We keep hearing the same thing from windscreen shops: van and coach glass now takes two or three people, and backs are suffering. I want a hand-guided vacuum lifter that hangs from its own overhead rail, so that one fitter can pick a screen up lying flat, turn it and offer it to the frame. It has to lift 80 kg of curved glass through 3 m at up to 12 m/min, and creep for the last centimetres. The glass must stay at any angle he sets between flat and upright, held with at least twice its weight in hand. The smallest screen is 0.55 m high, and the holding points should adjust from 0.55 to 0.8 m apart, centre to centre.

The bay gives us two M12 drop rods about 1.8 m apart, good for 2 kN each, a 230 V 16 A socket and 6 bar air. I need at least 1.3 m of travel along the rail. Two people hang the kit, so keep it under 50 kg without glass. Workshops run from 5 to 40 °C. If mains or air fails, the load stays up and the glass stays held for five minutes. Nobody should be able to drop a screen with one careless hand, and there must be an emergency stop. Fitters also want somewhere on the tool to hang a coiled lead or hose, up to 2 kg, so that it doesn't trail over the glass.

We'll sell about 100 a year, and each must cost us under 3,500 euros to build. We're a small lifting-gear shop, so no single part may need more than 6,000 euros of tooling.

## Design

**What 80 kg of glass asks**

The glass weighs 80 × 9.81 = 785 N. Below the chain there will also be a hook, a frame, cups and handles. I give those 20 kg and size the lift for 100 kg, or 981 N. At 12 m/min that is 981 × 0.2 = 196 W of useful power, which suits a 230 V socket.

Only the lift gets a motor. Travel, turning about the hook and tilting are done by hand. A drive on each would add a motor, gearing and cable to a 3,500 euro machine, and the fitter has his hands on the glass anyway.

**A lift short enough to hang under a trolley**

I compare rope with chain. A 4 mm rope wants a drum of about 72 mm, so the torque is 981 × 0.036 = 35 Nm. A five-pocket wheel for 3 × 9 mm chain moves 90 mm a turn, an effective radius of 14.3 mm, and needs 14 Nm. Chain wins, and the slack simply falls into a bucket.

The wheel must turn at 12 / 0.09 = 133 rpm. A permanent-magnet motor that draws 450 W gives 0.75 Nm at 3,900 rpm, so the ratio is 29.25. One spur stage with a 12-tooth pinion would need 351 teeth, 281 mm across at module 0.8, which is longer than the hoist's housing. A worm at 50% efficiency leaves 0.75 × 29.25 × 0.5 = 11 Nm, which is too little. Two spur stages, 72/12 and 78/16, give 0.75 × 29.25 × 0.92 = 20 Nm against the 14 needed.

A slip clutch in the first gear must let go at 21 Nm, or 150 kg on the hook. As drawn it holds on longer: its linings bear at a mean radius of 19 mm, so with friction 0.12 the spring's 1,140 N gives 2 × 0.12 × 1,140 × 0.019 × 4.875 = 25 Nm. The nut must be backed off to about 950 N and the slip checked under load. That setting protects the roof. With the trolley at the end of its travel, one rod then sees about 1.6 kN of its 2 kN. A spring-set brake on the motor shaft holds 1.5 Nm, where 100 kg asks 14 / 29.25 = 0.48 Nm. The price of this layout is that the brake holds the load through the clutch, so the clutch setting belongs in every service. A worn clutch would still drop the glass, so a larger brake must act on the layshaft, beyond the clutch, where 100 kg asks 14 / 4.875 = 2.9 Nm.

Gears and shafts are 16MnCr5 with hobbed, case-hardened teeth, on sealed ball bearings. The housing and gear cover are sand-cast A356, each with one core and drafted walls, then milled where bearings and joints sit. Die casting would give thinner walls, but its tool breaks the 6,000 euro limit. The same limit sends motor cover, bucket, pendant shells and end stops to PA12 powder printing. Where screws clamp the cover, and the pendant to its holder, brass sleeves carry the preload past the plastic.

When lowering, the motor generates. About 160 W for 15 s is 2.4 kJ, which goes into a cartridge resistor in the casting and warms it by a few kelvin. A thermostat watches it.

**Rail and trolley**

The rail is a 6063 extrusion, 170 high, 90 wide and 1,900 long. At roughly 13 kg it is the heaviest piece. The same section in steel would weigh nearly three times as much and take the kit well past 50 kg. It is extruded with a web across the slot, which is routed open afterwards. Hanger nuts slide in a top slot, so they find the building's rods anywhere up to 1.8 m apart.

The trolley body is another sawn extrusion. Four 52 mm acetal wheels carry it on the ledges, and two raised wheels run 1 mm under the roof and stop it rearing. Each bearing sits 0.14 mm tight in its wheel, because acetal grows about 0.09 mm there in damp air at 40 °C.

**Holding and turning the glass**

Four 125 mm bellows cups at -75 kPa pull 4 × 12,272 mm² × 0.075 = 3.68 kN. Two would give half that, too little for steep glass. Four of 110 mm would give 2.85 kN, which with friction 0.5 holds 80 kg only 1.6 times at the worst rake. Six would need a third carrier, and the 20 kg for the tool is already used. Their centres are 350 mm apart across the beam, so the lips span 475 mm and fit the smallest screen.

The beam is two 25 × 2.5 mm tubes of S355, 85 mm apart. On a single tube the carriers could twist round it; clamped to both, they can't. With the cups set widest, half the glass acts up to 475 mm from the pivot. If the near tube took it all, 392 × 0.475 = 186 Nm gives 206 MPa against a yield of 355. A 1.5 mm wall would give 303 MPa, so I keep that wall for the handles.

Carriers, handles and the bent arm are held by slit clamps cut from 6061 bar. They need no fixtures for welding, and they let the cup pairs slide from 496 to 910 mm apart.

The near tube turns in an acetal block at the foot of the mast. A friction lock would depend on how hard the fitter tightens it, so a sprung 6 mm pin drops into a slotted plate every 13 degrees. The glass lies 149 mm from the pivot. Upright, that is 785 × 0.149 = 117 Nm, or 2.25 kN on the pin at 52 mm radius: 80 MPa in shear. A tail on the pin's arm fits round the second tube and passes this load to it, 117 / 0.085 = 1.38 kN. With the carriers set widest and taken as plain supports, that bends the tube with 1,380 × 0.397 × 0.461 / 0.858 = 294 Nm, or 325 MPa of its 355, and the glass's own weight adds to it. The tube's wall must be worked out again for this case. A lever at the lower grip draws the pin by cable.

An ejector makes the vacuum from the shop's air. An extruded tank stores it and leads it to the cups, and a check valve at each cup keeps it there. Release needs two shrouded valves in line, half a metre apart, so it takes both hands. Their air blows the cups off and resets the grip valve. The emergency stop cuts motor and brake current and leaves the vacuum alone. A bent arm above the beam carries an open fork for the coiled lead. A strap, snapped into the fork's floor by its stud, closes round the coil, or it could fall on the fitter when the beam is near upright.

**Feeding a tool that moves 3 m**

Mains lead and hose hang in loops from a carrier in the rail to an arm on the trolley. At the lowest point the tool's air coupling is about 3.5 m below the hoist, and the spiral hose is 4.3 m long. The control lead's spare 2.6 m is wound in elastic straps under a spring balancer.

**Building and servicing it**

The hoist is built on its own: chain guide, wheel, cap, motor, brake, then gears and board. Trolley and hose carrier enter the open rail before the end stops close it. The hoist goes on with one pin and a clip; the bucket and balancer follow. The tool is assembled along its tubes from both ends and hung last. Board and gears each sit behind four screws.

**Against the brief**

- Lifting 80 kg: met, 20 Nm for 14 with a 20 kg tool. I estimate the tool at 19 kg. A 2 kg coil on it makes 101 kg in all, and worm gear, longer mast and a thicker second tube may add up to 5 kg. The torque and the 125 kg hook still cover 106 kg, which asks 14 × 1.06 = 15 Nm, but the tool must be weighed.
- 3 m of lift: met, 650 mm above the drawn height and 2,350 mm below it. The motor's rated speed gives 12 m/min, but that and the 0.6 m/min creep need the controller's software, which is still to be written. Both are to be tested.
- Twice the weight held at any angle: met if the friction is 0.5. At the worst rake of 63 degrees 80 kg then has a factor of 0.5 × 3,682 / (785 × (sin 63 + 0.5 × cos 63)) = 2.1, and upright 0.5 × 3,682 / 785 = 2.3. With friction 0.47 only 2.0 is left at the worst rake, so the friction must first be measured on glass.
- Staying at any set angle: **missed**. The pin holds the beam to the mast in 13 degree steps, but the mast swings in the hook. With 80 kg locked upright and a 15 kg beam, it swings until the load hangs under the hook: atan(80 × 149 / (95 × 435)) = 16 degrees short of upright. The fitter has to push the glass the rest of the way. No stop stands at flat. A self-locking worm gear with a handwheel must replace the pin, and turn asin(80 × 149 / (95 × 435)) = 17 degrees past upright so that the glass hangs plumb. Its strength and mass have to be worked out. The mast must also grow until the hook clears the tallest screen's top edge, with hose and control lead longer to match and led down its far side: upright glass hangs 149 × 15 / 95 = 24 mm from the chain's line, the hook reaches out 28, and a curved screen bulges towards it. That costs headroom, and makes the 17 degrees fewer.
- Cup spacing and smallest screen: met, 496 to 910 mm and 475 mm.
- Travel: met, 1.43 m before the trolley pushes the hose carrier.
- Rod load: met, about 1.6 kN of 2 kN, once the clutch is set to 21 Nm. At the drawn 25 Nm it is about 1.8 kN.
- Mass: 45 kg estimated, to be weighed. The larger brake, worm gear, longer mast and a thicker second tube come on top, and have 5 kg between them.
- Load stays up without mains: **missed**. The brake sets by itself, but a worn clutch would still drop the glass. For the brake on the layshaft, size, mass and place have to be worked out, since both ends of that shaft sit in blind bores.
- Five minutes without air, and 5 to 40 °C: to be tested.
- Two-handed release and emergency stop: the release is met, with its valves 0.5 m apart. The stop is fitted, but its brake too holds through the clutch, so it needs the layshaft brake.
- Place for a 2 kg coil: met with the beam flat, where it bends the arm with 19.6 × 0.312 = 6 Nm, or 11 MPa. Near upright the fork's open ends face up and down, and the strap has to hold the coil. Whether it stays on there is to be tested.
- Build cost and tooling: not costed. Hand axes, printed plastics, sand castings and sawn clamps serve them, but a priced parts list and tool prices for castings and extrusions are needed before release.

One more weak spot is turning heavy glass. With the pin drawn, 80 kg near upright asks about 290 N at each of two grips 0.2 m from the axis. A 25 kg screen asks about 90 N. If his grip fails, the glass swings at him, so the worm gear must take this load too.

**Glass that can still slip, sink or swing**

Layshaft brake, worm gear and longer mast aren't yet in the model that follows. All three hold up its release, and so do the second tube's wall, the clutch setting and the friction still to be measured on glass.

design.py (build123d, millimetres) builds the pieces and their assembly, and ends with product, the parts list, where each made piece names the folder of its shop programs. Its other words: bodies: what moves as one, the first standing still; joins: how the copies of a body hold; joints: a tree, each at 0 in the pose drawn; stops: copies that meet at the end of a range; couples: gears, screws, belts and cables; followers: pushed along until they touch; cables: drawn only; order: each copy with the way it comes from, and how far; show: about six seconds of the product at work; stands: false if it is held, hung or bolted down; mounted: what a wall, door or bench holds; carries: the load of its use; yearly: how many are made in a year; spec: the ratings, loads, sizes and flows of such a product; drives: what moves each axis; tools: tool points with their payload. Part 1 of 4:

FILE: design.py
"""Windscreen lifter: rail, trolley, 230 V chain hoist and a four-cup vacuum tool."""

import functools
import math

from build123d import *


# ---------------------------------------------------------------- standards
PITCH = {3: 0.5, 4: 0.7, 5: 0.8, 6: 1, 8: 1.25, 10: 1.5, 12: 1.75}
CLEAR = {3: 3.4, 4: 4.5, 5: 5.5, 6: 6.6, 8: 9, 10: 11, 12: 13.5}
CAP_HEAD = {3: 5.5, 4: 7, 5: 8.5, 6: 10, 8: 13}
CAP_KEY = {3: 2.5, 4: 3, 5: 4, 6: 5, 8: 6}
COUNTERBORE = {4: 8, 5: 9.5, 6: 11, 8: 14}
HEX_FLATS = {6: 10, 8: 13, 10: 16, 14: 21}
G18, G14, G12 = (9.7, 0.907), (13.2, 1.337), (21, 1.814)  # ISO 228 pipe threads: diameter, pitch
GLAND_THREAD = (16, 1.5)  # EN 60423
LEAD_IN = 0.5
CLAMP_PLAY, SLIT = 0.1, 2
PRESS, SEAT_FIT = 0.03, 0.008  # oversize under a hub, and under a bearing (m5)
WHEEL_FIT = 0.14  # undersize round a bearing in acetal, which gains 0.09 on it at 40 C; a lip holds the wheel on
DOWEL_SLOT = (5, 4.02)  # takes the second dowel of each pair
LOCK_WASHER_D, LOCK_WASHER_T = {4: (4.3, 7), 5: (5.3, 9), 8: (8.4, 13)}, {4: 0.5, 5: 0.6, 8: 0.8}  # under screws with a short grip
LIMITER_D, LIMITER_FLANGE, LIMITER_T, LIMITER_PLAY = {4: 6, 5: 7.5}, {4: 7.5, 5: 10}, 0.8, 0.3  # metal sleeves where a screw clamps PA12
END_FLOAT = 0.6  # the hoist's outer rings slide in H7 bores; a wave washer behind one of each shaft's two takes up this room

# ---------------------------------------------------------------- pose and ranges
RAIL_YAW, RAKE = 44, 26
SHAFT_DROP, HOOK_BLOCK_DROP, HOOK_PIN_DROP, BEAM_DROP = 137, 973, 1085, 1520  # below the rail
LIFT_STROKE, LIFT_ABOVE = 3000, 650
TILT_BACK = -230

# ---------------------------------------------------------------- rail and trolley (x along the rail, z from its underside)
RAIL_ENDS = (-880, 1020)
RAIL_H, RAIL_SIDE, RAIL_BAND, TUNNEL, RAIL_SLOT = 170, 34, 45, 30, 6  # widths are halves
LEDGE, ROOF, RAIL_WEB, CHANNEL_FLOOR, LIP = 8, 80, 3, 141, 164  # inside of the section
BAND_LEVELS, BAND_H = (22, 107), 32
STOP_INSET, STOP_Z, STOP_LENGTH = 25, 66, 45
HANGER_X = (RAIL_ENDS[0] + 55, RAIL_ENDS[1] - 55)
HANGER_L, HANGER_BOLTS, HANGER_T, HANGER_NUT, DROP_ROD = 100, (-35, 35), 6, (40, 12), 12
CARRIER_X, CARRIER_L, CARRIER_DROP = 843, 100, 44
SIGN_X, SIGN_Z, SIGN_INSET, SLOT_NUT = (-75, 592), (52, 131), 10, (20, 5)
SIGN_SCREWS = [(x, BAND_LEVELS[1] + BAND_H / 2) for x in (SIGN_X[0] + SIGN_INSET, SIGN_X[1] - SIGN_INSET)]
TROLLEY_L, TROLLEY_SIDE, FORK_GAP, TROLLEY_BOTTOM, TROLLEY_TOP = 160, 11, 6, -57, 70
WHEEL_D, WHEEL_W, WHEEL_Y, WHEEL_LIP = 52, 14, 12, 3
AXLE_D, AXLE_END = 12, 26.5
AXLES = [(-50, LEDGE + WHEEL_D / 2), (50, LEDGE + WHEEL_D / 2), (0, ROOF - 1 - WHEEL_D / 2)]
BUMPER_Y, BUMPER_Z, BUMPER_L, BUMPER_STEM = 6.5, 65, 20, 4
PIN_D, PIN_Z, FORK_HOLE_X = 16, -38, 50
TOW_W, TOW_T, TOW_TOP, TOW_END, TOW_CLAMP_Y = 28, 4, -11, -262, -237

# ---------------------------------------------------------------- hoist (x along the rail, y up from the shafts, z toward the motor cover)
SEAM, COVER_DEPTH, DRAFT = 48, 47, 1.5
SEAM_OUTLINE = [(-68, -51, 10), (107, -51, 45), (131, 5, 55), (98, 59, 50), (-52, 47, 14), (-66, 0, 100)]
WAIST_OUTLINE = [(-66.5, -50, 10), (106, -50, 43), (129, 2, 50), (100, 49, 41), (-51, 46, 14), (-64.5, 0, 100)]
FACE_OUTLINE = [(-64, -48, 12), (103, -48, 38), (124, -5, 40), (105, 31, 28), (-49, 44, 14), (-62, 0, 100)]
HOUSING_WALL, GEAR_COVER_WALL, MOTOR_COVER_WALL, GASKET_T = 5, 4, 2.5, 0.5
FLOOR, SEAT = -34, -36  # cast floor and the seats milled in it
HUMP = [(-44, 44), (72, 50), (20, 75, 50), (-29, 74, 14)]
HUMP_SIDE, EYE_T, EYE_HOLE = 15, 10, 20
EYE_BOLTS, EYE_BOLT_SEAT = [(-20, 62), (20, 62)], HUMP_SIDE - LOCK_WASHER_T[8]
EYE_BOLT_HOLE, CHEEK_HOLE = 8.4, 8.1  # ISO 273 fine in the eye; close in the hump, where it is drilled in line with the thread
EYE_SLOT, EYE_SLOT_FLOOR = (74, 10.4), 51
LUG, LUG_SIDE, LUG_FACE_D = (-60, -62), 15, 18
PAD_Y, PAD_X, PAD_SIDE = -54, (14, 64), 44
ENTRY_PLATE, ENTRY_T, ENTRY_PLAY = (48, 42, 6.5), 12, 0.3  # fills the chain opening
ENTRY_CROSS, ENTRY_FUNNEL, ENTRY_SCREW_Z, ENTRY_SCREW_SEAT = (12, 4.4), 16, -14.5, 7.5
LIMIT_Z, LIMIT_THREAD, LIMIT_STROKE, LIMIT_TRIP = 14, (8, 1), 8, 1.5
CHAIN_STOP_H = 12
GLANDS = [(28, 12), (28, -16)]  # x and z
BRACKET_SCREWS = [(30, 36), (54, 36)]  # x and z
COVER_SCREWS = [(-46, 37), (-57, -41), (88, -39), (82, 45)]
COVER_SCREW_SEAT, BOSS_R = 10, 6.5
GEAR_SCREWS, BAY_R = [(-45, 41), (-45, -44), (70, -44), (64, 49)], 4.5
DOWELS, DOWEL_DEPTH = [(-62, -22), (116, 0)], 7
GRILLE_RINGS, GRILLE_SLOT = (7.5, 14.5, 21.5), 3.2

# Gear train 72/12 x 78/16 = 29.25; five pockets move 90 mm a turn: 12 m/min at 3,900 rpm
LINK_WIRE, LINK_PITCH, LINK_WIDTH, POCKETS = 3, 9, 10, 5  # chain 3 x 9, EN 818-7
CHAIN_R = 14.3
WHEEL_AXIS, MOTOR_AXIS = (-CHAIN_R, 0), (62, 0)
MOTOR_PINION, FIRST_GEAR = (0.8, 12, 0.4), (0.8, 72, -0.4)  # module, teeth, shift
LAY_PINION, OUTPUT_GEAR = (1, 16, 0.3), (1, 78, -0.3)
BACKLASH = 0.06
B608, B6000, B6001, B6002 = (8, 22, 7), (10, 26, 8), (12, 28, 8), (15, 32, 9)  # ISO 15: bore, outside, width
STATOR_D, STATOR_BORE, STATOR_END, TIE_R = 72, 64, 40, 28
SHIELD_FACE, SHIELD_SPIGOT, SHIELD_BEARING, TIE_SEAT = 53, 38, 42, 46
BRAKE_D, BRAKE_H, BRAKE_PILOT, BRAKE_HUB_Z, BRAKE_SCREW_R, FAN_Z, SHAFT_FLAT = 56, 24, 1.5, 54, 24, 81, 3.3
ARMATURE_Z, TERMINAL_Z = -32, 31
SUPPRESSOR, SUPPRESSOR_TAGS = (7, 22, 24), 8  # thickness, width and height; half the distance of its input tags
MOTOR_TEETH, LAY_TEETH = (-80, -68), (-66, -50)
FIRST_GEAR_Z, OUTPUT_GEAR_Z = (-79, -69), (-65, -51)
LAY_SEAT, LAY_FLATS, LAY_SHOULDER, LAY_THREAD, LAY_THREAD_END = 12, 10, -82.5, (12, 1), -74.5
LAY_FACE = LAY_SHOULDER + SEAM + GASKET_T  # from the gear cover's rim
OUTPUT_KEY = (5, 12, 3, -57)  # DIN 6885: width, length, depth in the shaft, middle
# Slip clutch in the first gear: 2 faces x 0.12 in grease x 1140 N x 16 mm = 4.4 Nm, which is 21 Nm at the chain wheel or 150 kg on the hook
CLUTCH_D, CLUTCH_ROOM, CLUTCH_PLATE_T, LINING_T, GEAR_WEB, CLUTCH_BUSH = 44, 47, 2, 1, 3.5, (15, 5)
CLUTCH_SPRING_H, CLUTCH_NUT_H = 1.35, 4.5
WEB_RELIEF_D, WEB_RELIEF = 32, 0.3  # in both faces of the web, so that the linings bear outside the spring's rim
WEB_Z = FIRST_GEAR_Z[1] - GEAR_WEB
POCKET, POCKET_FLOOR, RIM_D, RIM_ROOM, WHEEL_GROOVE_D = (16, 10.8), 11.75, 33, (37, 10.5), 17.5
# Shafts, from their low end: each step is a diameter and the z at which it ends
MOTOR_SHAFT = (MOTOR_TEETH[0], [(11.84, MOTOR_TEETH[1]), (8, -56), (11.84, -45), (12 + SEAT_FIT, SEAT), (17, ARMATURE_Z), (15 + PRESS, SHIELD_BEARING), (10 + SEAT_FIT, BRAKE_HUB_Z), (8 + PRESS, 90)])
LAYSHAFT = (LAY_SHOULDER - 7, [(8 + SEAT_FIT, LAY_SHOULDER), (LAY_SEAT, LAY_TEETH[0]), (18.6, LAY_TEETH[1]), (11, -SEAM), (8 + SEAT_FIT, 7 - SEAM)])
CHAIN_WHEEL = (-70, [(15 + SEAT_FIT, -66.35), (12, OUTPUT_GEAR_Z[0]), (15 + SEAT_FIT, SEAT), (19, -10), (RIM_D, -2), (WHEEL_GROOVE_D, 2), (RIM_D, 10), (19, 15), (15 + SEAT_FIT, 23.5)])
AXLE = (-AXLE_END, [(AXLE_D, -24.15), (9, -23), (AXLE_D, 23), (9, 24.15), (AXLE_D, AXLE_END)])
LOAD_PIN = (-16, [(PIN_D - 0.1, -12.6), (12, -11.25), (PIN_D - 0.1, TROLLEY_SIDE), (19, TROLLEY_SIDE + 3)])
GUIDE_W, GUIDE_Y, GUIDE_R, GUIDE_BORE, CAP_T, CAP_BEARING = 64, (-40, 30), 11, 33, 35, 15
CAP_STEP, CAP_STEP_Z = (-56, 6.5, -45, -21, 6.5), 8  # keeps the limit switches and their leads 12 below the board
GUIDE_SCREWS, GUIDE_SCREW_SEAT = [(-CHAIN_R - 22, 20), (-CHAIN_R + 22, 20), (-CHAIN_R, -28)], 24
GUIDE_DOWELS = [(-CHAIN_R + x, -8) for x in (-26, 26)]
STRIPPER_HEAD, STRIPPER_HEAD_Y, STRIPPER_FOOT, STRIPPER_T = 16, (-16, -7), 12, 2.5
STRIPPER_GAP, STRIPPER_HOLE, STRIPPER_PLAY = 1, 6.4, 0.15  # over the groove's floor; round the screw; on each side of the foot
STRIPPER_SEAT_DEPTH = STRIPPER_T / 2 + STRIPPER_PLAY
STANDOFFS, STANDOFF_H = [(-42, 12), (12.5, -26)], 8
BOARD_OUTLINE = [(-48, -44), (39, -44), (39, -34), (22, -12), (22, 12), (39, 34), (39, 46), (-37, 41), (-37, 32), (-42, 27), (-51, 27), (-58, 3), (-58, -27), (-48, -27)]
BOARD_T = 1.6
# The board's keyed sockets, no two alike: x and y of pin 1, the way the row runs, its pitch
MAINS_SOCKET, MOTOR_SOCKET, BRAKE_SOCKET, RESISTOR_SOCKET = (26, -38, 0, 7.92), (-8, 31.5, 270, 5.5), (20, -23.5, 270, 5.08), (3, 25, 0, 5)
PENDANT_SOCKET, LIMIT_SOCKET, THERMOSTAT_SOCKET = (-54, -19, 90, 2.5), (-53, 0, 90, 2.5), (-48, 19, 90, 2.5)
MODULE_PIN = (-15.5, -35.5)  # pin 1 of the 12 V module
STAGE_AT, STAGE_BODY, STAGE_ROWS = (-8, 2.5), (44.4, 22, 5.4), (41.5, 25.23)  # SDIP-25L, under the board
STAGE_SCREWS, STAGE_ACCESS = [(STAGE_AT[0] + x, STAGE_AT[1]) for x in (-19.7, 19.7)], 7
STAGE_POWER_PINS = [(STAGE_AT[0] + x, STAGE_AT[1] + STAGE_ROWS[1] / 2) for x in (-20.5, -15.8, -11.1, -6.4, 0.1, 6.6, 11.3, 16, 20.7)]
EARTH_STUD, FLOOR_SPOT = (28, -35), 18  # on a bare spot face in the housing's floor
RESISTOR, RESISTOR_AT, THERMOSTAT_AT, RESISTOR_TAB = (12.5, 60), (27, 40), (40, 43), 1
HEAT_BOSS, HEAT_BOSS_TOP = [(16, 30, 6), (36, 30, 6), (47, 41, 6), (47, 60), (16, 60)], 28
BUCKET_SIDE, BUCKET_RIM, BUCKET_WALL = 40, -53.5, 2.5
BUCKET_OUTLINE = [(-148, -183, 18), (-50, -185, 14), (-44, -116, 60), (-19, -76, 30), (-19, -30), (-87, -30), (-150, -112, 90)]

# ---------------------------------------------------------------- under the hoist (rail's axes)
BRACKET_X, BRACKET_Y, BRACKET_BOTTOM, SHEET_T = (-36, 62), -70, -233, 2
UNION_AT, SNAP_X, SNAP_TOP, SNAP_BOTTOM = (37, -208), (-25, 51), -225, -262
BALANCER_AT, BALANCER_D, BALANCER_W = (13, BRACKET_Y + 1, -307), 102, 34
COUPLER_AT = (40, -135, -283)
HANK_AT, HANK_SLOPE, HANK_HALF, HANK_R, HANK_TURNS, LEAD_D = (68, -105, -436), 36, 84, 25, 5, 8

# ---------------------------------------------------------------- tool (x along the beam, y toward its second tube, origin in the pivot)
TUBE_D, TUBE_WALL, BEAM_ENDS, BEAM_GAP = 25, 2.5, (-713, 611), 85
ROD_D, ROD_WALL, ROD_Z, ROD_HALF = 22, 2, -28, 190
STEM_D, STEM_BORE, STEM_Z, STEM_OFFSET, CUP_Y = 18, 8, (-90, 58), 26, 175
ROD_X = (-389, 265)
CUP_D, CUP_H, CUP_NUT = 125, 53, 6
TEE_RISE, TEE_HALF, CHECK_L, ELBOW_RISE, ELBOW_REACH = 17, 12, 25, 12, 22
CLAMP_BAR, CLAMP_TOP, CLAMP_EAR = 35, 27, 7  # the ear: from a bore's edge to its screw
STEM_BLOCK = (-24, 52, 30, 32)
PIVOT, PIVOT_PLAY, TUBE_CHAMFER = (88, 50, 45), 0.3, 1
PIVOT_BOLTS = [(x, y) for y in (-18.5, 18.5) for x in (-30, 30)]
FOOT_T, FOOT_SIDE, PIVOT_PLATE_T, WASHER_H, COLLAR = 8, 29, 4, 1.8, (40, 16)
MAST_GAP, MAST_T, SPACER_D = 26, 6, 16
MAST_FOOT_Z = PIVOT[2] / 2 + FOOT_T
# Tilt lock: a sprung pin on the beam drops into a slotted plate on the mast, every 13 degrees from flat to upright
INDEX_R, INDEX_RIM, INDEX_T, INDEX_AT, INDEX_STEP, INDEX_SLOTS, INDEX_SLOT = 52, 63, 6, 35, 13, 8, (8, 6.4)
INDEX_PIN_D, INDEX_STROKE, INDEX_THREAD, INDEX_BODY, LOCK_ARM_T, LOCK_ARM_TAIL = 6, 7, (12, 1.5), 32, 15, 34
LEVER_Y, LEVER_PIVOT, LEVER_CABLE_Z, LEVER_SWING, BOWDEN_WIRE = 158, (2, 21), 41, 20, 1.5  # behind the handle's lower grip
HOOK_PIN = ((HOOK_PIN_DROP - BEAM_DROP) * math.sin(math.radians(RAKE)), (BEAM_DROP - HOOK_PIN_DROP) * math.cos(math.radians(RAKE)))
MAST_HOLES = [(-6, 116), (-22, 250), (-38, 388), HOOK_PIN]
MAST_OUTLINE = [(-22, MAST_FOOT_Z), (22, MAST_FOOT_Z), (22, 90, 100), (-12, 414, 30), (-212, 410, 18), (-212, 372, 18), (-64, 360, 25), (-22, 50, 100)]
BUFFER_BLOCK = (-26, 9, 30)
COUPLING_AT, COUPLING_SHELF = (38, -6), 140
TANK_X, TANK_Z, TANK_W, TANK_FLANGE, TANK_BORE = (-408, 324), (28, 58), 30, (48, 8), 19
TANK_MID = sum(TANK_Z) / 2
TANK_OUTLETS, EJECTOR_X, GAUGE_X, GAUGE_LEAN = (-380, -300, 255, 200), -144, 108, 35
SADDLE_X, SADDLE, SADDLE_BOLT, SADDLE_PLATE_T = (-230, 149), (30, 50, 45), 19, 3
BRIDGE_X, BRIDGE_W, BRIDGE_Y, BRIDGE_Z, BRIDGE_TAPS = (-498, 467), 25, (-28, BEAM_GAP + 28), (-21, 24), (32, 54)
GUARD_X, GUARD_Y, GUARD_H = (-28, 32), (12, 64), 38
VALVE_X, VALVE, VALVE_Y, VALVE_PORTS, VALVE_SCREWS, VALVE_PLATE_T = 467, (76, 22, 34), -21, (-18, 0, 18), (-32, 32), 4
RELEASE, RELEASE_PORTS, RELEASE_SCREWS, SHROUD = (48, 22, 26.5), (-8, 8), (-15, 15), (24, 20)
RELEASE_AT, CONFIRM_Y = (481, 3), 140  # one at the handle and one at the rear grip, so that it takes both hands
MANIFOLD_AT, MANIFOLD_SCREWS, MANIFOLD_PORTS = (435, 64), (-28, 28), (-20, -10, 0, 10, 20)
SUPPLY_TEE_AT, SUPPLY_TEE_ARM = (376, 26, 35), 17
ARM_X, ARM_CLAMP, ARM_FOOT, ARM_H, ARM_L, ARM_SWING, ARM_BEND = -84, (45, 35, 60), 16, 206, 378, 9, 55
ARM_SCREWS = [(x, z) for x in (-16, 16) for z in (26, 46)]
FORK_AT, FORK_LEAN, FORK_CLAMP, FORK_SCREWS, FORK_W, FORK_T = -312, 14, (30, -26, 24), (-8, 8), 50, 3
FORK_SECTION = [(2, 58), (-21, 32), (-21, FORK_T / 2), (68, FORK_T / 2), (68, 36), (56, 56)]
FORK_STRAP_AT, FORK_STRAP_HOLE = (30, 10), 8  # beside the fork clamp
HANDLE_X, HANDLE_Z, HANDLE_Y, HANDLE_H, HANDLE_LEAN, HANDLE_BEND, LIGHT_WALL = 588, -30, (-200, 280), 375, 22, 50, 1.5
HANDLE_TOP = (HANDLE_X - HANDLE_H * math.sin(math.radians(HANDLE_LEAN)), HANDLE_Y[0], HANDLE_Z + HANDLE_H * math.cos(math.radians(HANDLE_LEAN)))
HANDLE_PATH = [(HANDLE_X, HANDLE_Y[1], HANDLE_Z), (HANDLE_X, HANDLE_Y[0], HANDLE_Z), HANDLE_TOP, (HANDLE_TOP[0] - 18, 60, HANDLE_TOP[2])]
ARM_PATH = [(0, 0, ARM_FOOT), (0, 0, ARM_H), (-ARM_L, 0, ARM_H)]
REAR_X, REAR_CLAMP, REAR_GAP = -6, (40, 35), 80
REAR_PATH = [(-22, 0, 0), (52, 0, 0), (190, 0, 36)]
GRIP_L = 110
PENDANT_AT, PENDANT_LEAN = (509, BEAM_GAP / 2, 62), 18
PENDANT_L, PENDANT_H, PENDANT_SIDE, PENDANT_WALL, KNEE, HEAD_L = 145, 48, 27, 2.5, 20, 120
LID_START, LID_SEAM = -4, 25
BOOT_L, BOOT_BORE, BOOT_SEAT = 43, 16, 10
LID_SCREWS = [(u, v) for u in (20, 124) for v in (-17, 17)]
BUTTONS_U, STOP_S, BUTTON_HOLE = (50, 92), 70, 22.3  # IEC 60947-5-1 holes
LAMP_S, LAMP_HOLE = 108, 8
HOLDER_U, HOLDER_H, POST_U, POST_T, POST_SCREWS = (44, 113), 50, (71, 121), 25, (80, 104)

# ---------------------------------------------------------------- frames
LIP_Z = STEM_Z[0] - CUP_NUT - CUP_H
RAIL_HEIGHT = BEAM_DROP + (CUP_Y + CUP_D / 2) * math.sin(math.radians(RAKE)) - LIP_Z * math.cos(math.radians(RAKE))  # over the lowest cup lip
RAIL = Pos(0, 0, RAIL_HEIGHT) * Rot(0, 0, RAIL_YAW)
HOIST = RAIL * Pos(0, 0, -SHAFT_DROP) * Rot(90, 0, 0)
PLUMB = Pos(0, 0, RAIL_HEIGHT)
HOOK = PLUMB * Pos(0, 0, -HOOK_BLOCK_DROP)
TOOL = PLUMB * Pos(0, 0, -BEAM_DROP) * Rot(-RAKE, 0, 0)
ARM = TOOL * Pos(ARM_X, 0, 0) * Rot(0, 0, ARM_SWING)
FORK = ARM * Pos(FORK_AT, 0, ARM_H) * Rot(-FORK_LEAN, 0, 0)
PENDANT = TOOL * Pos(PENDANT_AT) * Rot(0, PENDANT_LEAN, 0)
PENDANT_HEAD = Rot(0, KNEE, 0)
POST_BORE = (PENDANT.inverse() * TOOL * Pos(HANDLE_X, BEAM_GAP / 2, HANDLE_Z)).position

X, Y, Z = Vector(1, 0, 0), Vector(0, 1, 0), Vector(0, 0, 1)
UP, DOWN = (Align.CENTER, Align.CENTER, Align.MIN), (Align.CENTER, Align.CENTER, Align.MAX)


def centre_distance(a, b):
    return a[0] * (a[1] + b[1]) / 2


def lay_axis():
    """Where both centre distances meet, under the line from chain wheel to motor."""
    first, second, span = centre_distance(MOTOR_PINION, FIRST_GEAR), centre_distance(LAY_PINION, OUTPUT_GEAR), MOTOR_AXIS[0] - WHEEL_AXIS[0]
    along = (first**2 - second**2 + span**2) / (2 * span)
    return MOTOR_AXIS[0] - along, -math.sqrt(first**2 - along**2)


def meshing(axis, gear, mate_axis, mate):
    """The turn that puts a gear's gaps on the teeth of its unturned mate."""
    toward = math.degrees(math.atan2(axis[1] - mate_axis[1], axis[0] - mate_axis[0]))
    return (toward + 180 + (180 + toward * mate[1]) / gear[1]) % (360 / gear[1])


LAY_AXIS = lay_axis()
MOTOR = HOIST * Pos(*MOTOR_AXIS)
ROTOR = MOTOR * Rot(0, 0, meshing(MOTOR_AXIS, MOTOR_PINION, LAY_AXIS, FIRST_GEAR))
LAY = HOIST * Pos(*LAY_AXIS)
OUTPUT = HOIST * Pos(*WHEEL_AXIS) * Rot(0, 0, meshing(WHEEL_AXIS, OUTPUT_GEAR, LAY_AXIS, LAY_PINION) - 2 * 360 / OUTPUT_GEAR[1])  # pockets in step with the links


# ================================================================ features
def on(x, y, z, way=Z, side=None):
    """A place on a face, its z along the face's normal."""
    return Plane((x, y, z), x_dir=side or (Y if abs(way.X) > 0.99 else X - way * way.X), z_dir=way).location


def polar(r, degrees):
    return r * math.cos(math.radians(degrees)), r * math.sin(math.radians(degrees))


def corner(before, at, after, r):
    """Start, middle and end of the arc that rounds a corner."""
    a, b = (before - at).normalized(), (after - at).normalized()
    half = math.acos(a.dot(b)) / 2
    return [at + a * (r / math.tan(half)), at + (a + b).normalized() * (r / math.sin(half) - r), at + b * (r / math.tan(half))] if r > 0 else [at]


def chained(runs):
    """Straights between the given points and arcs, as one wire."""
    edges = []
    for run, following in zip(runs, runs[1:]):
        edges += [Edge.make_three_point_arc(*run)] if len(run) == 3 else []
        edges += [Edge.make_line(run[-1], following[0])] if (run[-1] - following[0]).length > 1e-6 else []
    return Wire(edges)


def outline(corners, inset=0):
    """A sketch through corners (x, y, radius), anticlockwise, moved inward by inset."""
    points, moved, radii = [Vector(c[0], c[1]) for c in corners], [], []
    for k, (at, c) in enumerate(zip(points, corners)):
        a, b = (at - points[k - 1]).normalized(), (points[(k + 1) % len(points)] - at).normalized()
        moved.append(at + Z.cross(a + b) * (inset / (1 + a.dot(b))))
        radii.append(c[2] - inset * math.copysign(1, a.cross(b).Z) if len(c) > 2 else 0)
    runs = [corner(moved[k - 1], at, moved[(k + 1) % len(moved)], radii[k]) for k, at in enumerate(moved)]
    return Face(chained(runs + runs[:1]))


def oblong(x0, x1, y0, y1, r=0):
    return outline([(x0, y0, r), (x1, y0, r), (x1, y1, r), (x0, y1, r)])


def both_sides(half):
    """A section's right half, followed by its mirror image."""
    return half + [(-c[0], *c[1:]) for c in reversed(half) if c[0]]


def centre_line(points, r):
    points = [Vector(p) for p in points]
    return chained([points[:1], *(corner(*three, r) for three in zip(points, points[1:], points[2:])), points[-1:]])


def prism(sketch, start, end, plane=Plane.XY, mode=Mode.ADD):
    extrude(plane.offset(start) * sketch, end - start, dir=plane.z_dir, mode=mode)


def block(x0, x1, y0, y1, z0, z1, r=0, mode=Mode.ADD):
    prism(oblong(x0, x1, y0, y1, r), z0, z1, mode=mode)


def spun(profile, place=Pos(), mode=Mode.ADD):
    """A profile (r, z, radius) revolved about the place's z."""
    revolve(place * (Plane.XZ * outline(profile)), place.z_axis, mode=mode)


def boss(place, d, height):
    with Locations(place):
        Cylinder(d / 2, height, align=UP)


def hexagon(flats, z0, z1, place=Pos(), mode=Mode.ADD):
    prism(outline([polar(flats / math.sqrt(3), 60 * k) for k in range(6)]), z0, z1, Plane(place), mode)


def drilled(place, d, depth):
    with Locations(place):
        Cylinder(d / 2, depth, align=DOWN, mode=Mode.SUBTRACT)


def bored(place, d, depth):
    """A seat with a lead-in."""
    spun([(0, -depth), (d / 2, -depth), (d / 2, -LEAD_IN), (d / 2 + LEAD_IN, 0), (0, 0)], place, Mode.SUBTRACT)


def tapped(place, size, depth):
    """A blind thread; its core hole runs two pitches further."""
    drilled(place, size, depth)
    drilled(place, round(size - PITCH[size], 1), depth + 2 * PITCH[size])


def dowel_hole(place):
    drilled(place, 4, DOWEL_DEPTH)
    drilled(place, 3.8, DOWEL_DEPTH + 1)


def dowel_slot_floor(dowels, way):
    """At the second dowel, pointing at the first, under a face at z = 0 that looks that way."""
    (first, second), (long, wide) = dowels, DOWEL_SLOT
    return on(*second, -way.Z * DOWEL_DEPTH, way, (Vector(second) - Vector(first)).normalized()) * oblong(-long / 2, long / 2, -wide / 2, wide / 2, wide / 2)


def dowel_seats(dowels, way):
    """A reamed hole places the piece and a slot clocks it, whatever the dowels' distance."""
    dowel_hole(on(*dowels[0], 0, way))
    extrude(dowel_slot_floor(dowels, way), DOWEL_DEPTH, dir=way, mode=Mode.SUBTRACT)


def pinch_hole(place, size, width, length):
    """Counterbore, clearance up to the slit and thread beyond it, for a screw of that length."""
    drilled(place, COUNTERBORE[size], width - length)
    drilled(place, CLEAR[size], width / 2)
    drilled(place, size, width)


def shaft_profile(start, steps):
    """The outline (r, z) of a stepped shaft, chamfered at both ends."""
    points, z = [], start
    for d, end in steps:
        points, z = points + [(d / 2, z), (d / 2, end)], end
    (first, _), (last, _) = points[0], points[-1]
    return [(first - LEAD_IN, start), (first, start + LEAD_IN), *points[1:-1], (last, z - LEAD_IN), (last - LEAD_IN, z)]


def shaft(start, steps):
    spun([(0, start), *shaft_profile(start, steps), (0, steps[-1][1])])


def key_seat(d, width, length, depth, middle):
    prism(oblong(-width / 2, width / 2, middle - length / 2, middle + length / 2, width / 2), d / 2 - depth, d, Plane.YZ, Mode.SUBTRACT)


def keyway_reach(bore, key):
    return bore / 2 + key[0] - key[2] + 0.3


def tip_radius(module, teeth, shift):
    return module * (teeth / 2 + 1 + shift)


def gear_outline(module, teeth, shift):
    """Involute teeth of 20 degrees, one of them on +x."""
    angle, pitch = math.radians(20), module * teeth / 2
    base, root, tip = pitch * math.cos(angle), pitch + module * (shift - 1.25), tip_radius(module, teeth, shift)
    thickness = module * (math.pi / 2 + 2 * shift * math.tan(angle)) - BACKLASH

    def half(r):
        roll = math.acos(min(base / r, 1))
        return math.degrees(thickness / (2 * pitch) + math.tan(angle) - angle - math.tan(roll) + roll)

    low = root + 0.3 * module
    foot, flank, runs = half(low) + math.degrees(0.2 * module / root), (low, (low + tip) / 2, tip), []
    for k in range(teeth):
        turn = 360 * k / teeth
        runs += [[polar(root, turn - foot)], [polar(r, turn - half(r)) for r in flank], [polar(r, turn + half(r)) for r in flank[::-1]], [polar(root, turn + foot)]]
    return Face(chained([[Vector(p) for p in run] for run in runs + runs[:1]]))


def cut_teeth(gear, z0, z1):
    reach = tip_radius(*gear) + 1
    prism(oblong(-reach, reach, -reach, reach) - gear_outline(*gear), z0, z1, mode=Mode.SUBTRACT)


def folded(section, t):
    """The section of a sheet bent along its middle line, with an inside radius of one thickness."""
    points, sides = [Vector(p) for p in section], []
    ways = [(b - a).normalized() for a, b in zip(points, points[1:])]
    for side in (-1, 1):
        edge = []
        for at, a, b in zip(points, ways[:1] + ways, ways + ways[-1:]):
            p, turn = at + Z.cross(a + b) * (side * t / 2 / (1 + a.dot(b))), a.cross(b).Z * side
            edge.append((p.X, p.Y, 0 if abs(turn) < 1e-6 else t if turn > 0 else 2 * t))
        sides.append(edge)
    return outline(sides[0] + sides[1][::-1])


def bent_tube(path, r, d, wall):
    line = centre_line(path, r)
    with BuildPart() as tube:
        with BuildSketch(Plane(line @ 0, z_dir=line % 0)):
            Circle(d / 2)
            Circle(d / 2 - wall, mode=Mode.SUBTRACT)
        sweep(path=line)
    return tube.part


def tube_end(path):
    return on(*path[-1], (Vector(path[-1]) - Vector(path[-2])).normalized())


def sleeve(bore, d, length):
    with BuildPart() as ring:
        Cylinder(d / 2, length, align=UP)
        Hole(bore / 2)
    return ring.part


def plate(sketch, t, holes):
    """A flat piece with holes (x, y, d)."""
    with BuildPart() as flat:
        prism(sketch, 0, t)
        for x, y, d in holes:
            drilled(Pos(x, y, t), d, t)
    return flat.part


# ================================================================ rail and trolley
def rail_section():
    half = [(0, ROOF), (TUNNEL, ROOF, 2), (TUNNEL, 15, 4), (27, LEDGE, 1), (RAIL_SLOT, LEDGE, 1), (RAIL_SLOT, 0, 1), (28, 0, 2), (RAIL_SIDE, 13, 4)]
    lip = RAIL_BAND - RAIL_WEB
    for z in BAND_LEVELS:
        top = z + BAND_H
        half += [(RAIL_SIDE, z, 1), (RAIL_BAND, z, 2), (RAIL_BAND, z + 11, 1), (lip, z + 11, 1), (lip, z + RAIL_WEB, 1), (RAIL_SIDE, z + RAIL_WEB, 1)]
        half += [(RAIL_SIDE, top - RAIL_WEB, 1), (lip, top - RAIL_WEB, 1), (lip, top - 11, 1), (RAIL_BAND, top - 11, 1), (RAIL_BAND, top, 2), (RAIL_SIDE, top, 1)]
    half += [(RAIL_SIDE, 144, 4), (25, RAIL_H, 2), (13, RAIL_H, 1), (13, LIP, 1), (22.5, LIP, 1), (TUNNEL, CHANNEL_FLOOR, 1), (0, CHANNEL_FLOOR)]
    return outline(both_sides(half[1:-1])) - oblong(-TUNNEL, TUNNEL, ROOF + RAIL_WEB, CHANNEL_FLOOR - RAIL_WEB, 2)


def make_rail():
    with BuildPart() as rail:
        prism(rail_section(), *RAIL_ENDS, Plane.YZ)
        for x in (RAIL_ENDS[0] + STOP_INSET, RAIL_ENDS[1] - STOP_INSET):
            drilled(on(x, RAIL_SIDE, STOP_Z, Y), CLEAR[10], 2 * RAIL_SIDE)
    return rail.part


def make_sign_plate():
    return plate(oblong(*SIGN_X, *SIGN_Z, 3), SHEET_T, [(x, z, CLEAR[5]) for x, z in SIGN_SCREWS])


def make_hanger_plate():
    return plate(oblong(-HANGER_L / 2, HANGER_L / 2, -25, 25, 5), HANGER_T, [(0, 0, CLEAR[DROP_ROD]), *((x, 0, CLEAR[10]) for x in HANGER_BOLTS)])


def make_hanger_nut():
    """Lies in the rail's top slot; the building's drop rod screws into its middle."""
    width, t = HANGER_NUT
    return plate(oblong(-HANGER_L / 2, HANGER_L / 2, -width / 2, width / 2), t, [(0, 0, DROP_ROD), *((x, 0, 10) for x in HANGER_BOLTS)])


def make_end_stop():
    """Caps the rail; its plug is bolted through, and takes the trolley's bumper."""
    side = TUNNEL - 0.3
    with BuildPart() as stop:
        prism(outline(both_sides([(28, 0, 2), (RAIL_BAND, BAND_LEVELS[0], 3), (RAIL_BAND, BAND_LEVELS[1] + BAND_H, 3), (25, RAIL_H, 2)])), -3, 0, Plane.YZ)
        prism(oblong(-side, side, STOP_Z - 16, ROOF - 0.5, 3), 0, STOP_LENGTH, Plane.YZ)
        block(3, STOP_INSET - 11, -22, 22, 0, ROOF, 3, Mode.SUBTRACT)
        drilled(on(STOP_INSET, side, STOP_Z, Y), 10.4, 2 * side)
    return stop.part


def make_hose_carrier():
    """Glides on the rail's ledges and carries a cable clamp; it is solid where it passes the trolley's knock on to the end stop."""
    end = CARRIER_L / 2
    with BuildPart() as carrier:
        block(-end, end, -24, 24, LEDGE, LEDGE + 5, 5)
        block(-end, end, -15, 15, LEDGE, ROOF - 0.5, 3)
        prism(oblong(8 - end, end - 8, LEDGE + 7, BUMPER_Z - 12, 5), -16, 16, Plane.XZ, Mode.SUBTRACT)
        block(-22, 22, 0.3 - RAIL_SLOT, RAIL_SLOT - 0.3, -2, LEDGE, 5)
        levels = [(-1, 24, 12), (-27, 19, 11), (-34, 30, 19), (-38, 30, 19), (-CARRIER_DROP, 20, 14)]
        loft([Pos(0, 0, z) * oblong(-a, a, -b, b, b - 2) for z, a, b in levels], ruled=True)
        drilled(on(0, 0, -CARRIER_DROP, -Z), 7, 16)
    return carrier.part


def trolley_section():
    side = TROLLEY_SIDE
    half = [(FORK_GAP, -9, 5.5), (FORK_GAP, TROLLEY_BOTTOM, 1), (side, TROLLEY_BOTTOM, 1), (side, -9, 9), (4, -2, 5), (4, 11, 5), (side, 19, 9)]
    hollow, r = outline(both_sides([(7, 18, 6.5), (7, 60, 4)])), BUMPER_STEM / 2
    return outline(both_sides(half + [(side, TROLLEY_TOP, 4)])) - hollow - [oblong(y - r, y + r, BUMPER_Z - r, BUMPER_Z + r, r) for y in (-BUMPER_Y, BUMPER_Y)]


def make_trolley_body():
    with BuildPart() as body:
        prism(trolley_section(), -TROLLEY_L / 2, TROLLEY_L / 2, Plane.YZ)
        for x, z in AXLES:
            bored(on(x, -TROLLEY_SIDE, z, -Y), AXLE_D, 2 * TROLLEY_SIDE)
        bored(on(0, -TROLLEY_SIDE, PIN_Z, -Y), PIN_D, 2 * TROLLEY_SIDE)
        for x in (-FORK_HOLE_X, FORK_HOLE_X):
            drilled(on(x, -TROLLEY_SIDE, PIN_Z, -Y), CLEAR[8], 2 * TROLLEY_SIDE)
    return body.part


def make_wheel():
    with BuildPart() as wheel:
        Cylinder(WHEEL_D / 2, WHEEL_W, align=UP)
        chamfer(wheel.edges().filter_by(GeomType.CIRCLE), 1.5)
        bored(Pos(0, 0, WHEEL_W), B6001[1] - WHEEL_FIT, WHEEL_W - WHEEL_LIP)
        drilled(Pos(0, 0, WHEEL_W), 23, WHEEL_W)
    return wheel.part


def make_axle():
    with BuildPart() as axle:
        shaft(*AXLE)
    return axle.part


def make_wheel_spacer():
    return sleeve(12.2, 16, WHEEL_Y + WHEEL_LIP - TROLLEY_SIDE)


def make_load_pin():
    with BuildPart() as pin:
        shaft(*LOAD_PIN)
    return pin.part


TOW_SECTION = [(-TROLLEY_SIDE - TOW_T / 2, TROLLEY_BOTTOM), (-TROLLEY_SIDE - TOW_T / 2, TOW_TOP - TOW_T / 2), (TOW_END, TOW_TOP - TOW_T / 2)]


def make_tow_arm():
    with BuildPart() as arm:
        prism(folded(TOW_SECTION, TOW_T), -TOW_W / 2, TOW_W / 2, Plane.YZ)
        drilled(on(0, -TROLLEY_SIDE, PIN_Z, Y), CLEAR[8], TOW_T)
        drilled(Pos(0, TOW_CLAMP_Y, TOW_TOP), CLEAR[6], TOW_T)
    return arm.part


# ================================================================ hoist
def make_suspension_eye():
    """An open bail; the load pin lies in the top of its window."""
    pin, foot = SHAFT_DROP + PIN_Z, EYE_SLOT_FLOOR + 0.5
    bail = outline(both_sides([(30, foot, 5), (30, 70, 10), (16.5, pin + 19, 19)]))
    window = outline(both_sides([(20, 72, 4), (7.5, pin + PIN_D / 2, EYE_HOLE / 2)]))
    return plate(bail - window, EYE_T, [(x, y, EYE_BOLT_HOLE) for x, y in EYE_BOLTS])


def entry_outline(play=0):
    wide, deep, r = ENTRY_PLATE
    return oblong(-wide / 2 - play, wide / 2 + play, -deep / 2 - play, deep / 2 + play, r + play)


ENTRY, CHAIN_MOUTH = on(-CHAIN_R, GUIDE_Y[0], 0, -Y), GUIDE_Y[0] - ENTRY_T
FALLS = (CHAIN_R, -CHAIN_R)  # load and slack, from the entry plate's middle


def guide_outline(play=0):
    return oblong(-CHAIN_R - GUIDE_W / 2 - play, -CHAIN_R + GUIDE_W / 2 + play, GUIDE_Y[0] - play, GUIDE_Y[1] + play, GUIDE_R + play)


@functools.cache
def housing_skin(stock=0):
    """The outside as cast, drafted both ways from the middle; stock lies on the faces that are milled."""
    slope = math.tan(math.radians(DRAFT))
    with BuildPart() as skin:
        extrude(outline(SEAM_OUTLINE, -SEAM * slope), SEAM + stock, taper=DRAFT)
        for sketch, side, draft in ((outline(HUMP), HUMP_SIDE + 1.8, 3), (oblong(*PAD_X, PAD_Y - 4, -46, 3), PAD_SIDE, DRAFT)):
            extrude(sketch, side, taper=draft)
            fillet(skin.edges(Select.NEW).filter_by(lambda edge: edge.center().Z > 1), 2)
        extrude(oblong(LUG[0] - 7, LUG[0] + 7, LUG[1] - 7, -42, 6.5), LUG_SIDE + 1.8, taper=DRAFT)
        mirror(about=Plane.XY)
    return skin.part


@functools.cache
def housing_room(past=1):
    """The cored room for motor and chain guide."""
    with BuildPart() as room:
        prism(outline(SEAM_OUTLINE, HOUSING_WALL), FLOOR, SEAM + past)
        fillet(room.faces().sort_by(Axis.Z)[0].edges(), 3)
        prism(outline(HEAT_BOSS), FLOOR, HEAT_BOSS_TOP, mode=Mode.SUBTRACT)
        for x, y in COVER_SCREWS:
            drilled(Pos(x, y, SEAM + past), 2 * BOSS_R + 1, SEAM + past - FLOOR)
    return room.part


def make_hoist_housing():
    with BuildPart() as housing:
        add(housing_skin())
        add(housing_room(), mode=Mode.SUBTRACT)
        # Seats in the floor, with the bearings of motor and chain wheel
        prism(guide_outline(0.05), SEAT, FLOOR + 4, mode=Mode.SUBTRACT)
        drilled(Pos(*MOTOR_AXIS, FLOOR), STATOR_D + 0.1, FLOOR - SEAT)
        for axis, (_, d, width) in ((MOTOR_AXIS, B6001), (WHEEL_AXIS, B6002)):
            bored(Pos(*axis, SEAT), d, width)
            drilled(Pos(*axis, SEAT), d - 7, SEAM + SEAT)
        drilled(Pos(*EARTH_STUD, FLOOR + 2), FLOOR_SPOT, FLOOR + 2 - SEAT)
        drilled(Pos(*EARTH_STUD, SEAT), 4, SEAM + SEAT)
        # The casting takes the lowering resistor's heat
        bored(Pos(*RESISTOR_AT, HEAT_BOSS_TOP), RESISTOR[0], RESISTOR[1] + 1)
        tapped(Pos(*THERMOSTAT_AT, HEAT_BOSS_TOP), 4, 9)
        # Gear side
        bored(on(*LAY_AXIS, -SEAM, -Z), B608[1], B608[2])
        drilled(on(*LAY_AXIS, -SEAM, -Z), 16, B608[2] + 1.5)
        for x, y in GUIDE_SCREWS:
            drilled(Pos(x, y, SEAT), 6, SEAM + SEAT)
        for y in (-TIE_R, TIE_R):
            drilled(Pos(MOTOR_AXIS[0], y, SEAT), 4, SEAM + SEAT)
        for x, y in DOWELS:
            dowel_hole(on(x, y, -SEAM, -Z))
        for x, y in COVER_SCREWS:
            tapped(on(x, y, SEAM), 4, 12)
        for x, y in GEAR_SCREWS:
            tapped(on(x, y, -SEAM, -Z), 4, 11)
        # Suspension
        length, width = EYE_SLOT
        prism(oblong(-length / 2, length / 2, -width / 2, width / 2, width / 2), EYE_SLOT_FLOOR, 90, Plane(on(0, 0, 0, Y)), Mode.SUBTRACT)
        for x, y in EYE_BOLTS:
            drilled(on(x, y, EYE_BOLT_SEAT, -Z), COUNTERBORE[8], 3)
            drilled(Pos(x, y, HUMP_SIDE), CHEEK_HOLE, HUMP_SIDE)
            drilled(Pos(x, y, 0), 8, HUMP_SIDE + 2)
        # Bucket lug
        for side in (1, -1):
            drilled(on(*LUG, side * (LUG_SIDE + 2), Z * side), LUG_FACE_D, 2)
        drilled(Pos(*LUG, LUG_SIDE), CLEAR[8], 2 * LUG_SIDE)
        # Underside
        block(PAD_X[0] - 1, PAD_X[1] + 1, PAD_Y - 5, PAD_Y, -SEAM, SEAM, mode=Mode.SUBTRACT)
        prism(entry_outline(ENTRY_PLAY), 4, ENTRY_T + 4, Plane(ENTRY), Mode.SUBTRACT)
        for spots, d in ((GLANDS, GLAND_THREAD[0]), (BRACKET_SCREWS, 5)):
            for x, z in spots:
                drilled(on(x, PAD_Y, z, -Y), d, 10)
    return housing.part


@functools.cache
def cover_form(wall=0, side=1):
    """The crowned form of both covers, from the seam outward; with a wall, the room inside."""
    levels = [(0, SEAM_OUTLINE), (COVER_DEPTH / 2, WAIST_OUTLINE), (COVER_DEPTH - wall, FACE_OUTLINE)]
    with BuildPart() as form:
        loft([Pos(0, 0, side * z) * outline(corners, wall) for z, corners in levels])
        fillet(form.faces().sort_by(Axis.Z)[-1 if side > 0 else 0].edges(), 7 - wall)
    return form.part


def make_motor_cover():
    inside = COVER_DEPTH - MOTOR_COVER_WALL
    with BuildPart() as room:
        add(cover_form(MOTOR_COVER_WALL))
        for x, y in COVER_SCREWS:
            drilled(Pos(x, y, COVER_DEPTH), 2 * BOSS_R, COVER_DEPTH)
    with BuildPart() as cover:
        add(cover_form())
        add(room.part, mode=Mode.SUBTRACT)
        for x, y in COVER_SCREWS:
            drilled(Pos(x, y, COVER_DEPTH), COUNTERBORE[4], COVER_DEPTH - COVER_SCREW_SEAT)
            drilled(Pos(x, y, COVER_DEPTH), LIMITER_D[4] + LIMITER_PLAY, COVER_DEPTH)
        # Fan grille: rings of four slots, their bridges staggered
        for k, r in enumerate(GRILLE_RINGS):
            with BuildSketch(Pos(*MOTOR_AXIS, inside - 2)):
                Circle(r + GRILLE_SLOT / 2)
                Circle(r - GRILLE_SLOT / 2, mode=Mode.SUBTRACT)
                for turn in (0, 90):
                    Rectangle(3 * r, 3.5, rotation=turn + 45 * k, mode=Mode.SUBTRACT)
            extrude(amount=MOTOR_COVER_WALL + 2, mode=Mode.SUBTRACT)
        # Air outlets underneath
        for x in range(-36, 1, 6):
            block(x, x + 2.5, -56, -42, 24, 36, mode=Mode.SUBTRACT)
    return cover.part


def screw_bay(x, y, r):
    """A round end about a screw of the gear cover, running out through the nearest long wall."""
    low, high = sorted((y, y + math.copysign(14, y)))
    return oblong(x - r, x + r, low - r, high + r, r)


@functools.cache
def gear_cover_room():
    with BuildPart() as room:
        add(cover_form(GEAR_COVER_WALL, -1))
        for x, y in GEAR_SCREWS:
            extrude(Pos(0, 0, -COVER_DEPTH) * screw_bay(x, y, BOSS_R + 2), COVER_DEPTH, taper=1, mode=Mode.SUBTRACT)
        with Locations(*DOWELS):
            Cone(BOSS_R + 1.5, BOSS_R, COVER_DEPTH, align=DOWN, mode=Mode.SUBTRACT)
        with Locations((*LAY_AXIS, LAY_FACE + 2)):
            Cone(18, 16.5, 16, align=DOWN, mode=Mode.SUBTRACT)
    return room.part


def make_gear_cover():
    with BuildPart() as cover:
        add(cover_form(0, -1))
        add(gear_cover_room(), mode=Mode.SUBTRACT)
        drilled(Pos(*LAY_AXIS, LAY_FACE + 3), 36, 3)
        bored(Pos(*LAY_AXIS, LAY_FACE), B608[1], B608[2] + END_FLOAT)
        drilled(Pos(*LAY_AXIS, LAY_FACE), 16, B608[2] + 1.5)
        for x, y in GEAR_SCREWS:
            prism(screw_bay(x, y, BAY_R), -COVER_DEPTH, -COVER_SCREW_SEAT, mode=Mode.SUBTRACT)
            drilled(Pos(x, y, 0), CLEAR[4], COVER_SCREW_SEAT)
        dowel_seats(DOWELS, Z)
    return cover.part


def make_gasket():
    with BuildSketch() as opening:
        add(outline(SEAM_OUTLINE, GEAR_COVER_WALL + 1))
        add([screw_bay(x, y, BOSS_R + 1) for x, y in GEAR_SCREWS], mode=Mode.SUBTRACT)
        with Locations(*DOWELS):
            Circle(BOSS_R, mode=Mode.SUBTRACT)
    return plate(outline(SEAM_OUTLINE) - opening.sketch, GASKET_T, [(x, y, CLEAR[4]) for x, y in GEAR_SCREWS + DOWELS])


def make_motor_shaft():
    with BuildPart() as spindle:
        shaft(*MOTOR_SHAFT)
        cut_teeth(MOTOR_PINION, *MOTOR_TEETH)
        block(SHAFT_FLAT, 5, -5, 5, BRAKE_HUB_Z, 91, mode=Mode.SUBTRACT)  # drives brake disc and fan
    return spindle.part


def make_end_shield():
    with BuildPart() as shield:
        shaft(SHIELD_SPIGOT, [(STATOR_BORE - 0.05, STATOR_END), (STATOR_D, SHIELD_FACE + BRAKE_PILOT)])
        bored(Pos(0, 0, SHIELD_FACE + BRAKE_PILOT), BRAKE_D + 0.1, BRAKE_PILOT)
        bored(on(0, 0, SHIELD_SPIGOT, -Z), B6000[1], SHIELD_BEARING + B6000[2] + END_FLOAT - SHIELD_SPIGOT)
        drilled(Pos(0, 0, SHIELD_FACE), 20, 15)
        for y in (-TIE_R, TIE_R):
            drilled(Pos(0, y, SHIELD_FACE), CLEAR[4], 15)
            drilled(on(0, y, TIE_SEAT, -Z), COUNTERBORE[4], SHIELD_FACE + BRAKE_PILOT - TIE_SEAT)
        for k in range(3):
            tapped(Pos(*polar(BRAKE_SCREW_R, 120 * k), SHIELD_FACE), 3, 8)
    return shield.part


def make_layshaft():
    with BuildPart() as layshaft:
        shaft(*LAYSHAFT)
        cut_teeth(LAY_PINION, *LAY_TEETH)
        for side in (1, -1):  # the flats drive the clutch plates
            block(*sorted((side * LAY_FLATS / 2, side * LAY_SEAT)), -LAY_SEAT, LAY_SEAT, LAY_SHOULDER, LAY_TEETH[0], mode=Mode.SUBTRACT)
    return layshaft.part


def make_first_gear():
    """Its web is gripped between the clutch linings."""
    low, high = FIRST_GEAR_Z
    with BuildPart() as wheel:
        prism(gear_outline(*FIRST_GEAR), low, high)
        bored(on(0, 0, low, -Z), CLUTCH_ROOM, WEB_Z - low)
        for face in (Pos(0, 0, high), on(0, 0, WEB_Z, -Z)):
            drilled(face, WEB_RELIEF_D, WEB_RELIEF)
        bored(Pos(0, 0, high - WEB_RELIEF), CLUTCH_BUSH[0], GEAR_WEB)
    return wheel.part


def make_clutch_plate():
    r, flat = LAY_SEAT / 2 + 0.1, LAY_FLATS / 2 + 0.1
    with BuildPart() as disc:
        Cylinder(CLUTCH_D / 2, CLUTCH_PLATE_T, align=UP)
        with BuildSketch():
            Circle(r)
            Rectangle(2 * flat, 3 * r, mode=Mode.INTERSECT)
        extrude(amount=CLUTCH_PLATE_T, mode=Mode.SUBTRACT)
    return disc.part


def make_output_gear():
    (low, high), bore, half = OUTPUT_GEAR_Z, B6002[0], OUTPUT_KEY[0] / 2
    with BuildPart() as wheel:
        prism(gear_outline(*OUTPUT_GEAR), low, high)
        bored(Pos(0, 0, high), bore, high - low)
        block(0, keyway_reach(bore, OUTPUT_KEY), -half, half, low, high, mode=Mode.SUBTRACT)
    return wheel.part


def make_gear_spacer():
    return sleeve(15.5, 20, SEAT - B6002[2] - OUTPUT_GEAR_Z[1])


def make_chain_wheel():
    """One with its shaft: a groove for the standing links, and a pocket for each lying one."""
    length, width = POCKET
    with BuildPart() as wheel:
        shaft(*CHAIN_WHEEL)
        for k in range(POCKETS):
            prism(oblong(-length / 2, length / 2, -width / 2, width / 2, 5), POCKET_FLOOR, 20, Plane.YZ.rotated((0, 0, 360 * k / POCKETS)), Mode.SUBTRACT)
        key_seat(B6002[0], *OUTPUT_KEY)
    return wheel.part


def chain_tracks():
    """Half of the cross-shaped way round the wheel, as sketches with their depths: standing links, lying links."""
    low = GUIDE_Y[0] - 4

    def arch(r):
        return outline([(-CHAIN_R - r, low), (-CHAIN_R + r, low), (-CHAIN_R + r, r, r), (-CHAIN_R - r, r, r)])

    return [(arch(CHAIN_R + half) - arch(CHAIN_R - half), depth) for half, depth in ((6, 2), (2.1, 5.8))]


def stripper_seat():
    """A slot along the tongue, open at both ends; the halves meet on the ledges beside it."""
    half = STRIPPER_FOOT / 2 + STRIPPER_PLAY
    return oblong(-CHAIN_R - half, -CHAIN_R + half, GUIDE_Y[0] - 5, STRIPPER_HEAD_Y[0] + 4, 4.5)

def guide_half(side, thickness):
    prism(guide_outline(), *sorted((0, side * thickness)))
    for sketch, depth in chain_tracks():
        prism(sketch, -depth, depth, mode=Mode.SUBTRACT)
    drilled(on(*WHEEL_AXIS, 0, Z * -side), *RIM_ROOM)
    prism(stripper_seat(), -STRIPPER_SEAT_DEPTH, STRIPPER_SEAT_DEPTH, mode=Mode.SUBTRACT)
    for x, y in GUIDE_SCREWS:
        drilled(on(x, y, 0, Z * -side), CLEAR[6], thickness)


def make_chain_guide():
    with BuildPart() as guide:
        guide_half(-1, -SEAT)
        for x, y in GUIDE_DOWELS:
            dowel_hole(Pos(x, y, 0))
        drilled(Pos(*WHEEL_AXIS, 0), GUIDE_BORE, -SEAT)  # the chain wheel goes in with its bearings on
        for x in FALLS:
            tapped(ENTRY * Pos(x, ENTRY_SCREW_Z), 4, 10)
    return guide.part


def make_guide_cap():
    """The guide's front half. It carries the chain wheel's second bearing and the board, and cools the power stage; its screws earth it."""
    with BuildPart() as cap:
        guide_half(1, CAP_T)
        dowel_seats(GUIDE_DOWELS, -Z)
        bored(on(*WHEEL_AXIS, RIM_ROOM[1], -Z), B6002[1], CAP_BEARING + B6002[2] + END_FLOAT - RIM_ROOM[1])
        drilled(on(*WHEEL_AXIS, RIM_ROOM[1], -Z), 25, 15)  # clears the inner ring
        prism(oblong(*CAP_STEP), CAP_STEP_Z, CAP_T, mode=Mode.SUBTRACT)
        for x, y in GUIDE_SCREWS[:2]:
            drilled(Pos(x, y, CAP_T), COUNTERBORE[6], CAP_T - GUIDE_SCREW_SEAT)
        for x, y in STANDOFFS:
            tapped(Pos(x, y, CAP_T), 3, 8)
        for x, y in STAGE_SCREWS:
            tapped(Pos(x, y, CAP_T), 3, 6)
    return cap.part


def make_chain_stripper():
    """Stands on the entry plate, round the short guide screw; its tips reach into the wheel's groove and lift the standing links out."""
    foot, head, (shoulder, tips) = STRIPPER_FOOT / 2, STRIPPER_HEAD / 2, STRIPPER_HEAD_Y
    with BuildPart() as stripper:
        prism(Pos(*WHEEL_AXIS) * outline(both_sides([(foot, GUIDE_Y[0]), (foot, shoulder, 1.25), (head, shoulder, 0.5), (head, tips, 0.5)])), 0, STRIPPER_T)
        drilled(Pos(*WHEEL_AXIS, STRIPPER_T), WHEEL_GROOVE_D + 2 * STRIPPER_GAP, STRIPPER_T)
        drilled(Pos(*GUIDE_SCREWS[2], STRIPPER_T), STRIPPER_HOLE, STRIPPER_T)
    return stripper.part


def make_entry_plate():
    """Shuts the housing round both falls; its hardened funnels turn each link into the guide's cross."""
    long, wide = ENTRY_CROSS
    with BuildPart() as entry:
        prism(entry_outline(), 0, ENTRY_T)
        for x in FALLS:
            for a, b in ((long, wide), (wide, long)):
                block(x - a / 2, x + a / 2, -b / 2, b / 2, 0, ENTRY_T, wide / 2, Mode.SUBTRACT)
            spun([(0, -ENTRY_FUNNEL / 2), (ENTRY_FUNNEL / 2, 0), (0, 0)], Pos(x, 0, ENTRY_T), Mode.SUBTRACT)
            drilled(Pos(x, LIMIT_Z, ENTRY_T), LIMIT_THREAD[0], ENTRY_T)
            drilled(Pos(x, ENTRY_SCREW_Z, ENTRY_T), CLEAR[4], ENTRY_T)
            drilled(Pos(x, ENTRY_SCREW_Z, ENTRY_T), COUNTERBORE[4], ENTRY_T - ENTRY_SCREW_SEAT)
    return entry.part


def make_control_board():
    holes = [(x, y, d) for spots, d in ((STANDOFFS, 3.2), (STAGE_SCREWS, STAGE_ACCESS), (STAGE_POWER_PINS, 1.5)) for x, y in spots]
    return plate(outline(BOARD_OUTLINE), BOARD_T, holes)


def bucket_form(wall):
    with BuildPart() as form:
        prism(outline(BUCKET_OUTLINE, wall), wall - BUCKET_SIDE, BUCKET_SIDE - wall)
        sides = form.faces().filter_by(Plane.XY).edges()
        fillet(sides.filter_by(lambda edge: edge.center().Y < -40), 11 - wall)
    return form.part


def make_chain_bucket():
    with BuildPart() as bucket:
        add(bucket_form(0))
        add(bucket_form(BUCKET_WALL), mode=Mode.SUBTRACT)
        block(-160, 0, BUCKET_RIM, 0, -50, 50, mode=Mode.SUBTRACT)
        prism(oblong(LUG[1] - 8, 0, -LUG_SIDE - 5, LUG_SIDE + 5, 6), -160, LUG[0], Plane.YZ, Mode.SUBTRACT)  # between its two ears
        for side in (1, -1):
            boss(on(*LUG, side * LUG_SIDE, Z * side), 15, BUCKET_SIDE - LUG_SIDE)
        drilled(Pos(*LUG, BUCKET_SIDE), 8.4, 2 * BUCKET_SIDE)
    return bucket.part


BRACKET_TOP = PAD_Y - SHAFT_DROP
BRACKET_SECTION = [(BRACKET_Y + SHEET_T / 2, BRACKET_BOTTOM), (BRACKET_Y + SHEET_T / 2, BRACKET_TOP - SHEET_T / 2), (-27, BRACKET_TOP - SHEET_T / 2)]


def make_hose_bracket():
    with BuildPart() as bracket:
        prism(folded(BRACKET_SECTION, SHEET_T), *BRACKET_X, Plane.YZ)
        fillet(bracket.edges().filter_by(Axis.Y).group_by(Axis.Z)[0], 4)
        block(-50, 18, -45, 0, BRACKET_TOP - 5, BRACKET_TOP + 1, 4, Mode.SUBTRACT)
        for x, z in BRACKET_SCREWS:
            drilled(Pos(x, -z, BRACKET_TOP), CLEAR[5], SHEET_T)
        drilled(on(UNION_AT[0], BRACKET_Y, UNION_AT[1], -Y), 14.4, SHEET_T)
        for x in SNAP_X:
            drilled(on(x, BRACKET_Y, SNAP_TOP, -Y), 7, SHEET_T)
    return bracket.part


# ================================================================ mast
def make_mast_plate():
    return plate(outline(MAST_OUTLINE), MAST_T, [(y, z, CLEAR[8]) for y, z in MAST_HOLES])


def make_mast_foot():
    return plate(oblong(-PIVOT[0] / 2 + 1, PIVOT[0] / 2 - 1, -FOOT_SIDE, FOOT_SIDE, 4), FOOT_T, [(x, y, 6) for x, y in PIVOT_BOLTS])


def make_pivot_plate():
    return plate(oblong(-PIVOT[0] / 2 + 1, PIVOT[0] / 2 - 1, -28, 28, 4), PIVOT_PLATE_T, [(x, y, CLEAR[6]) for x, y in PIVOT_BOLTS])
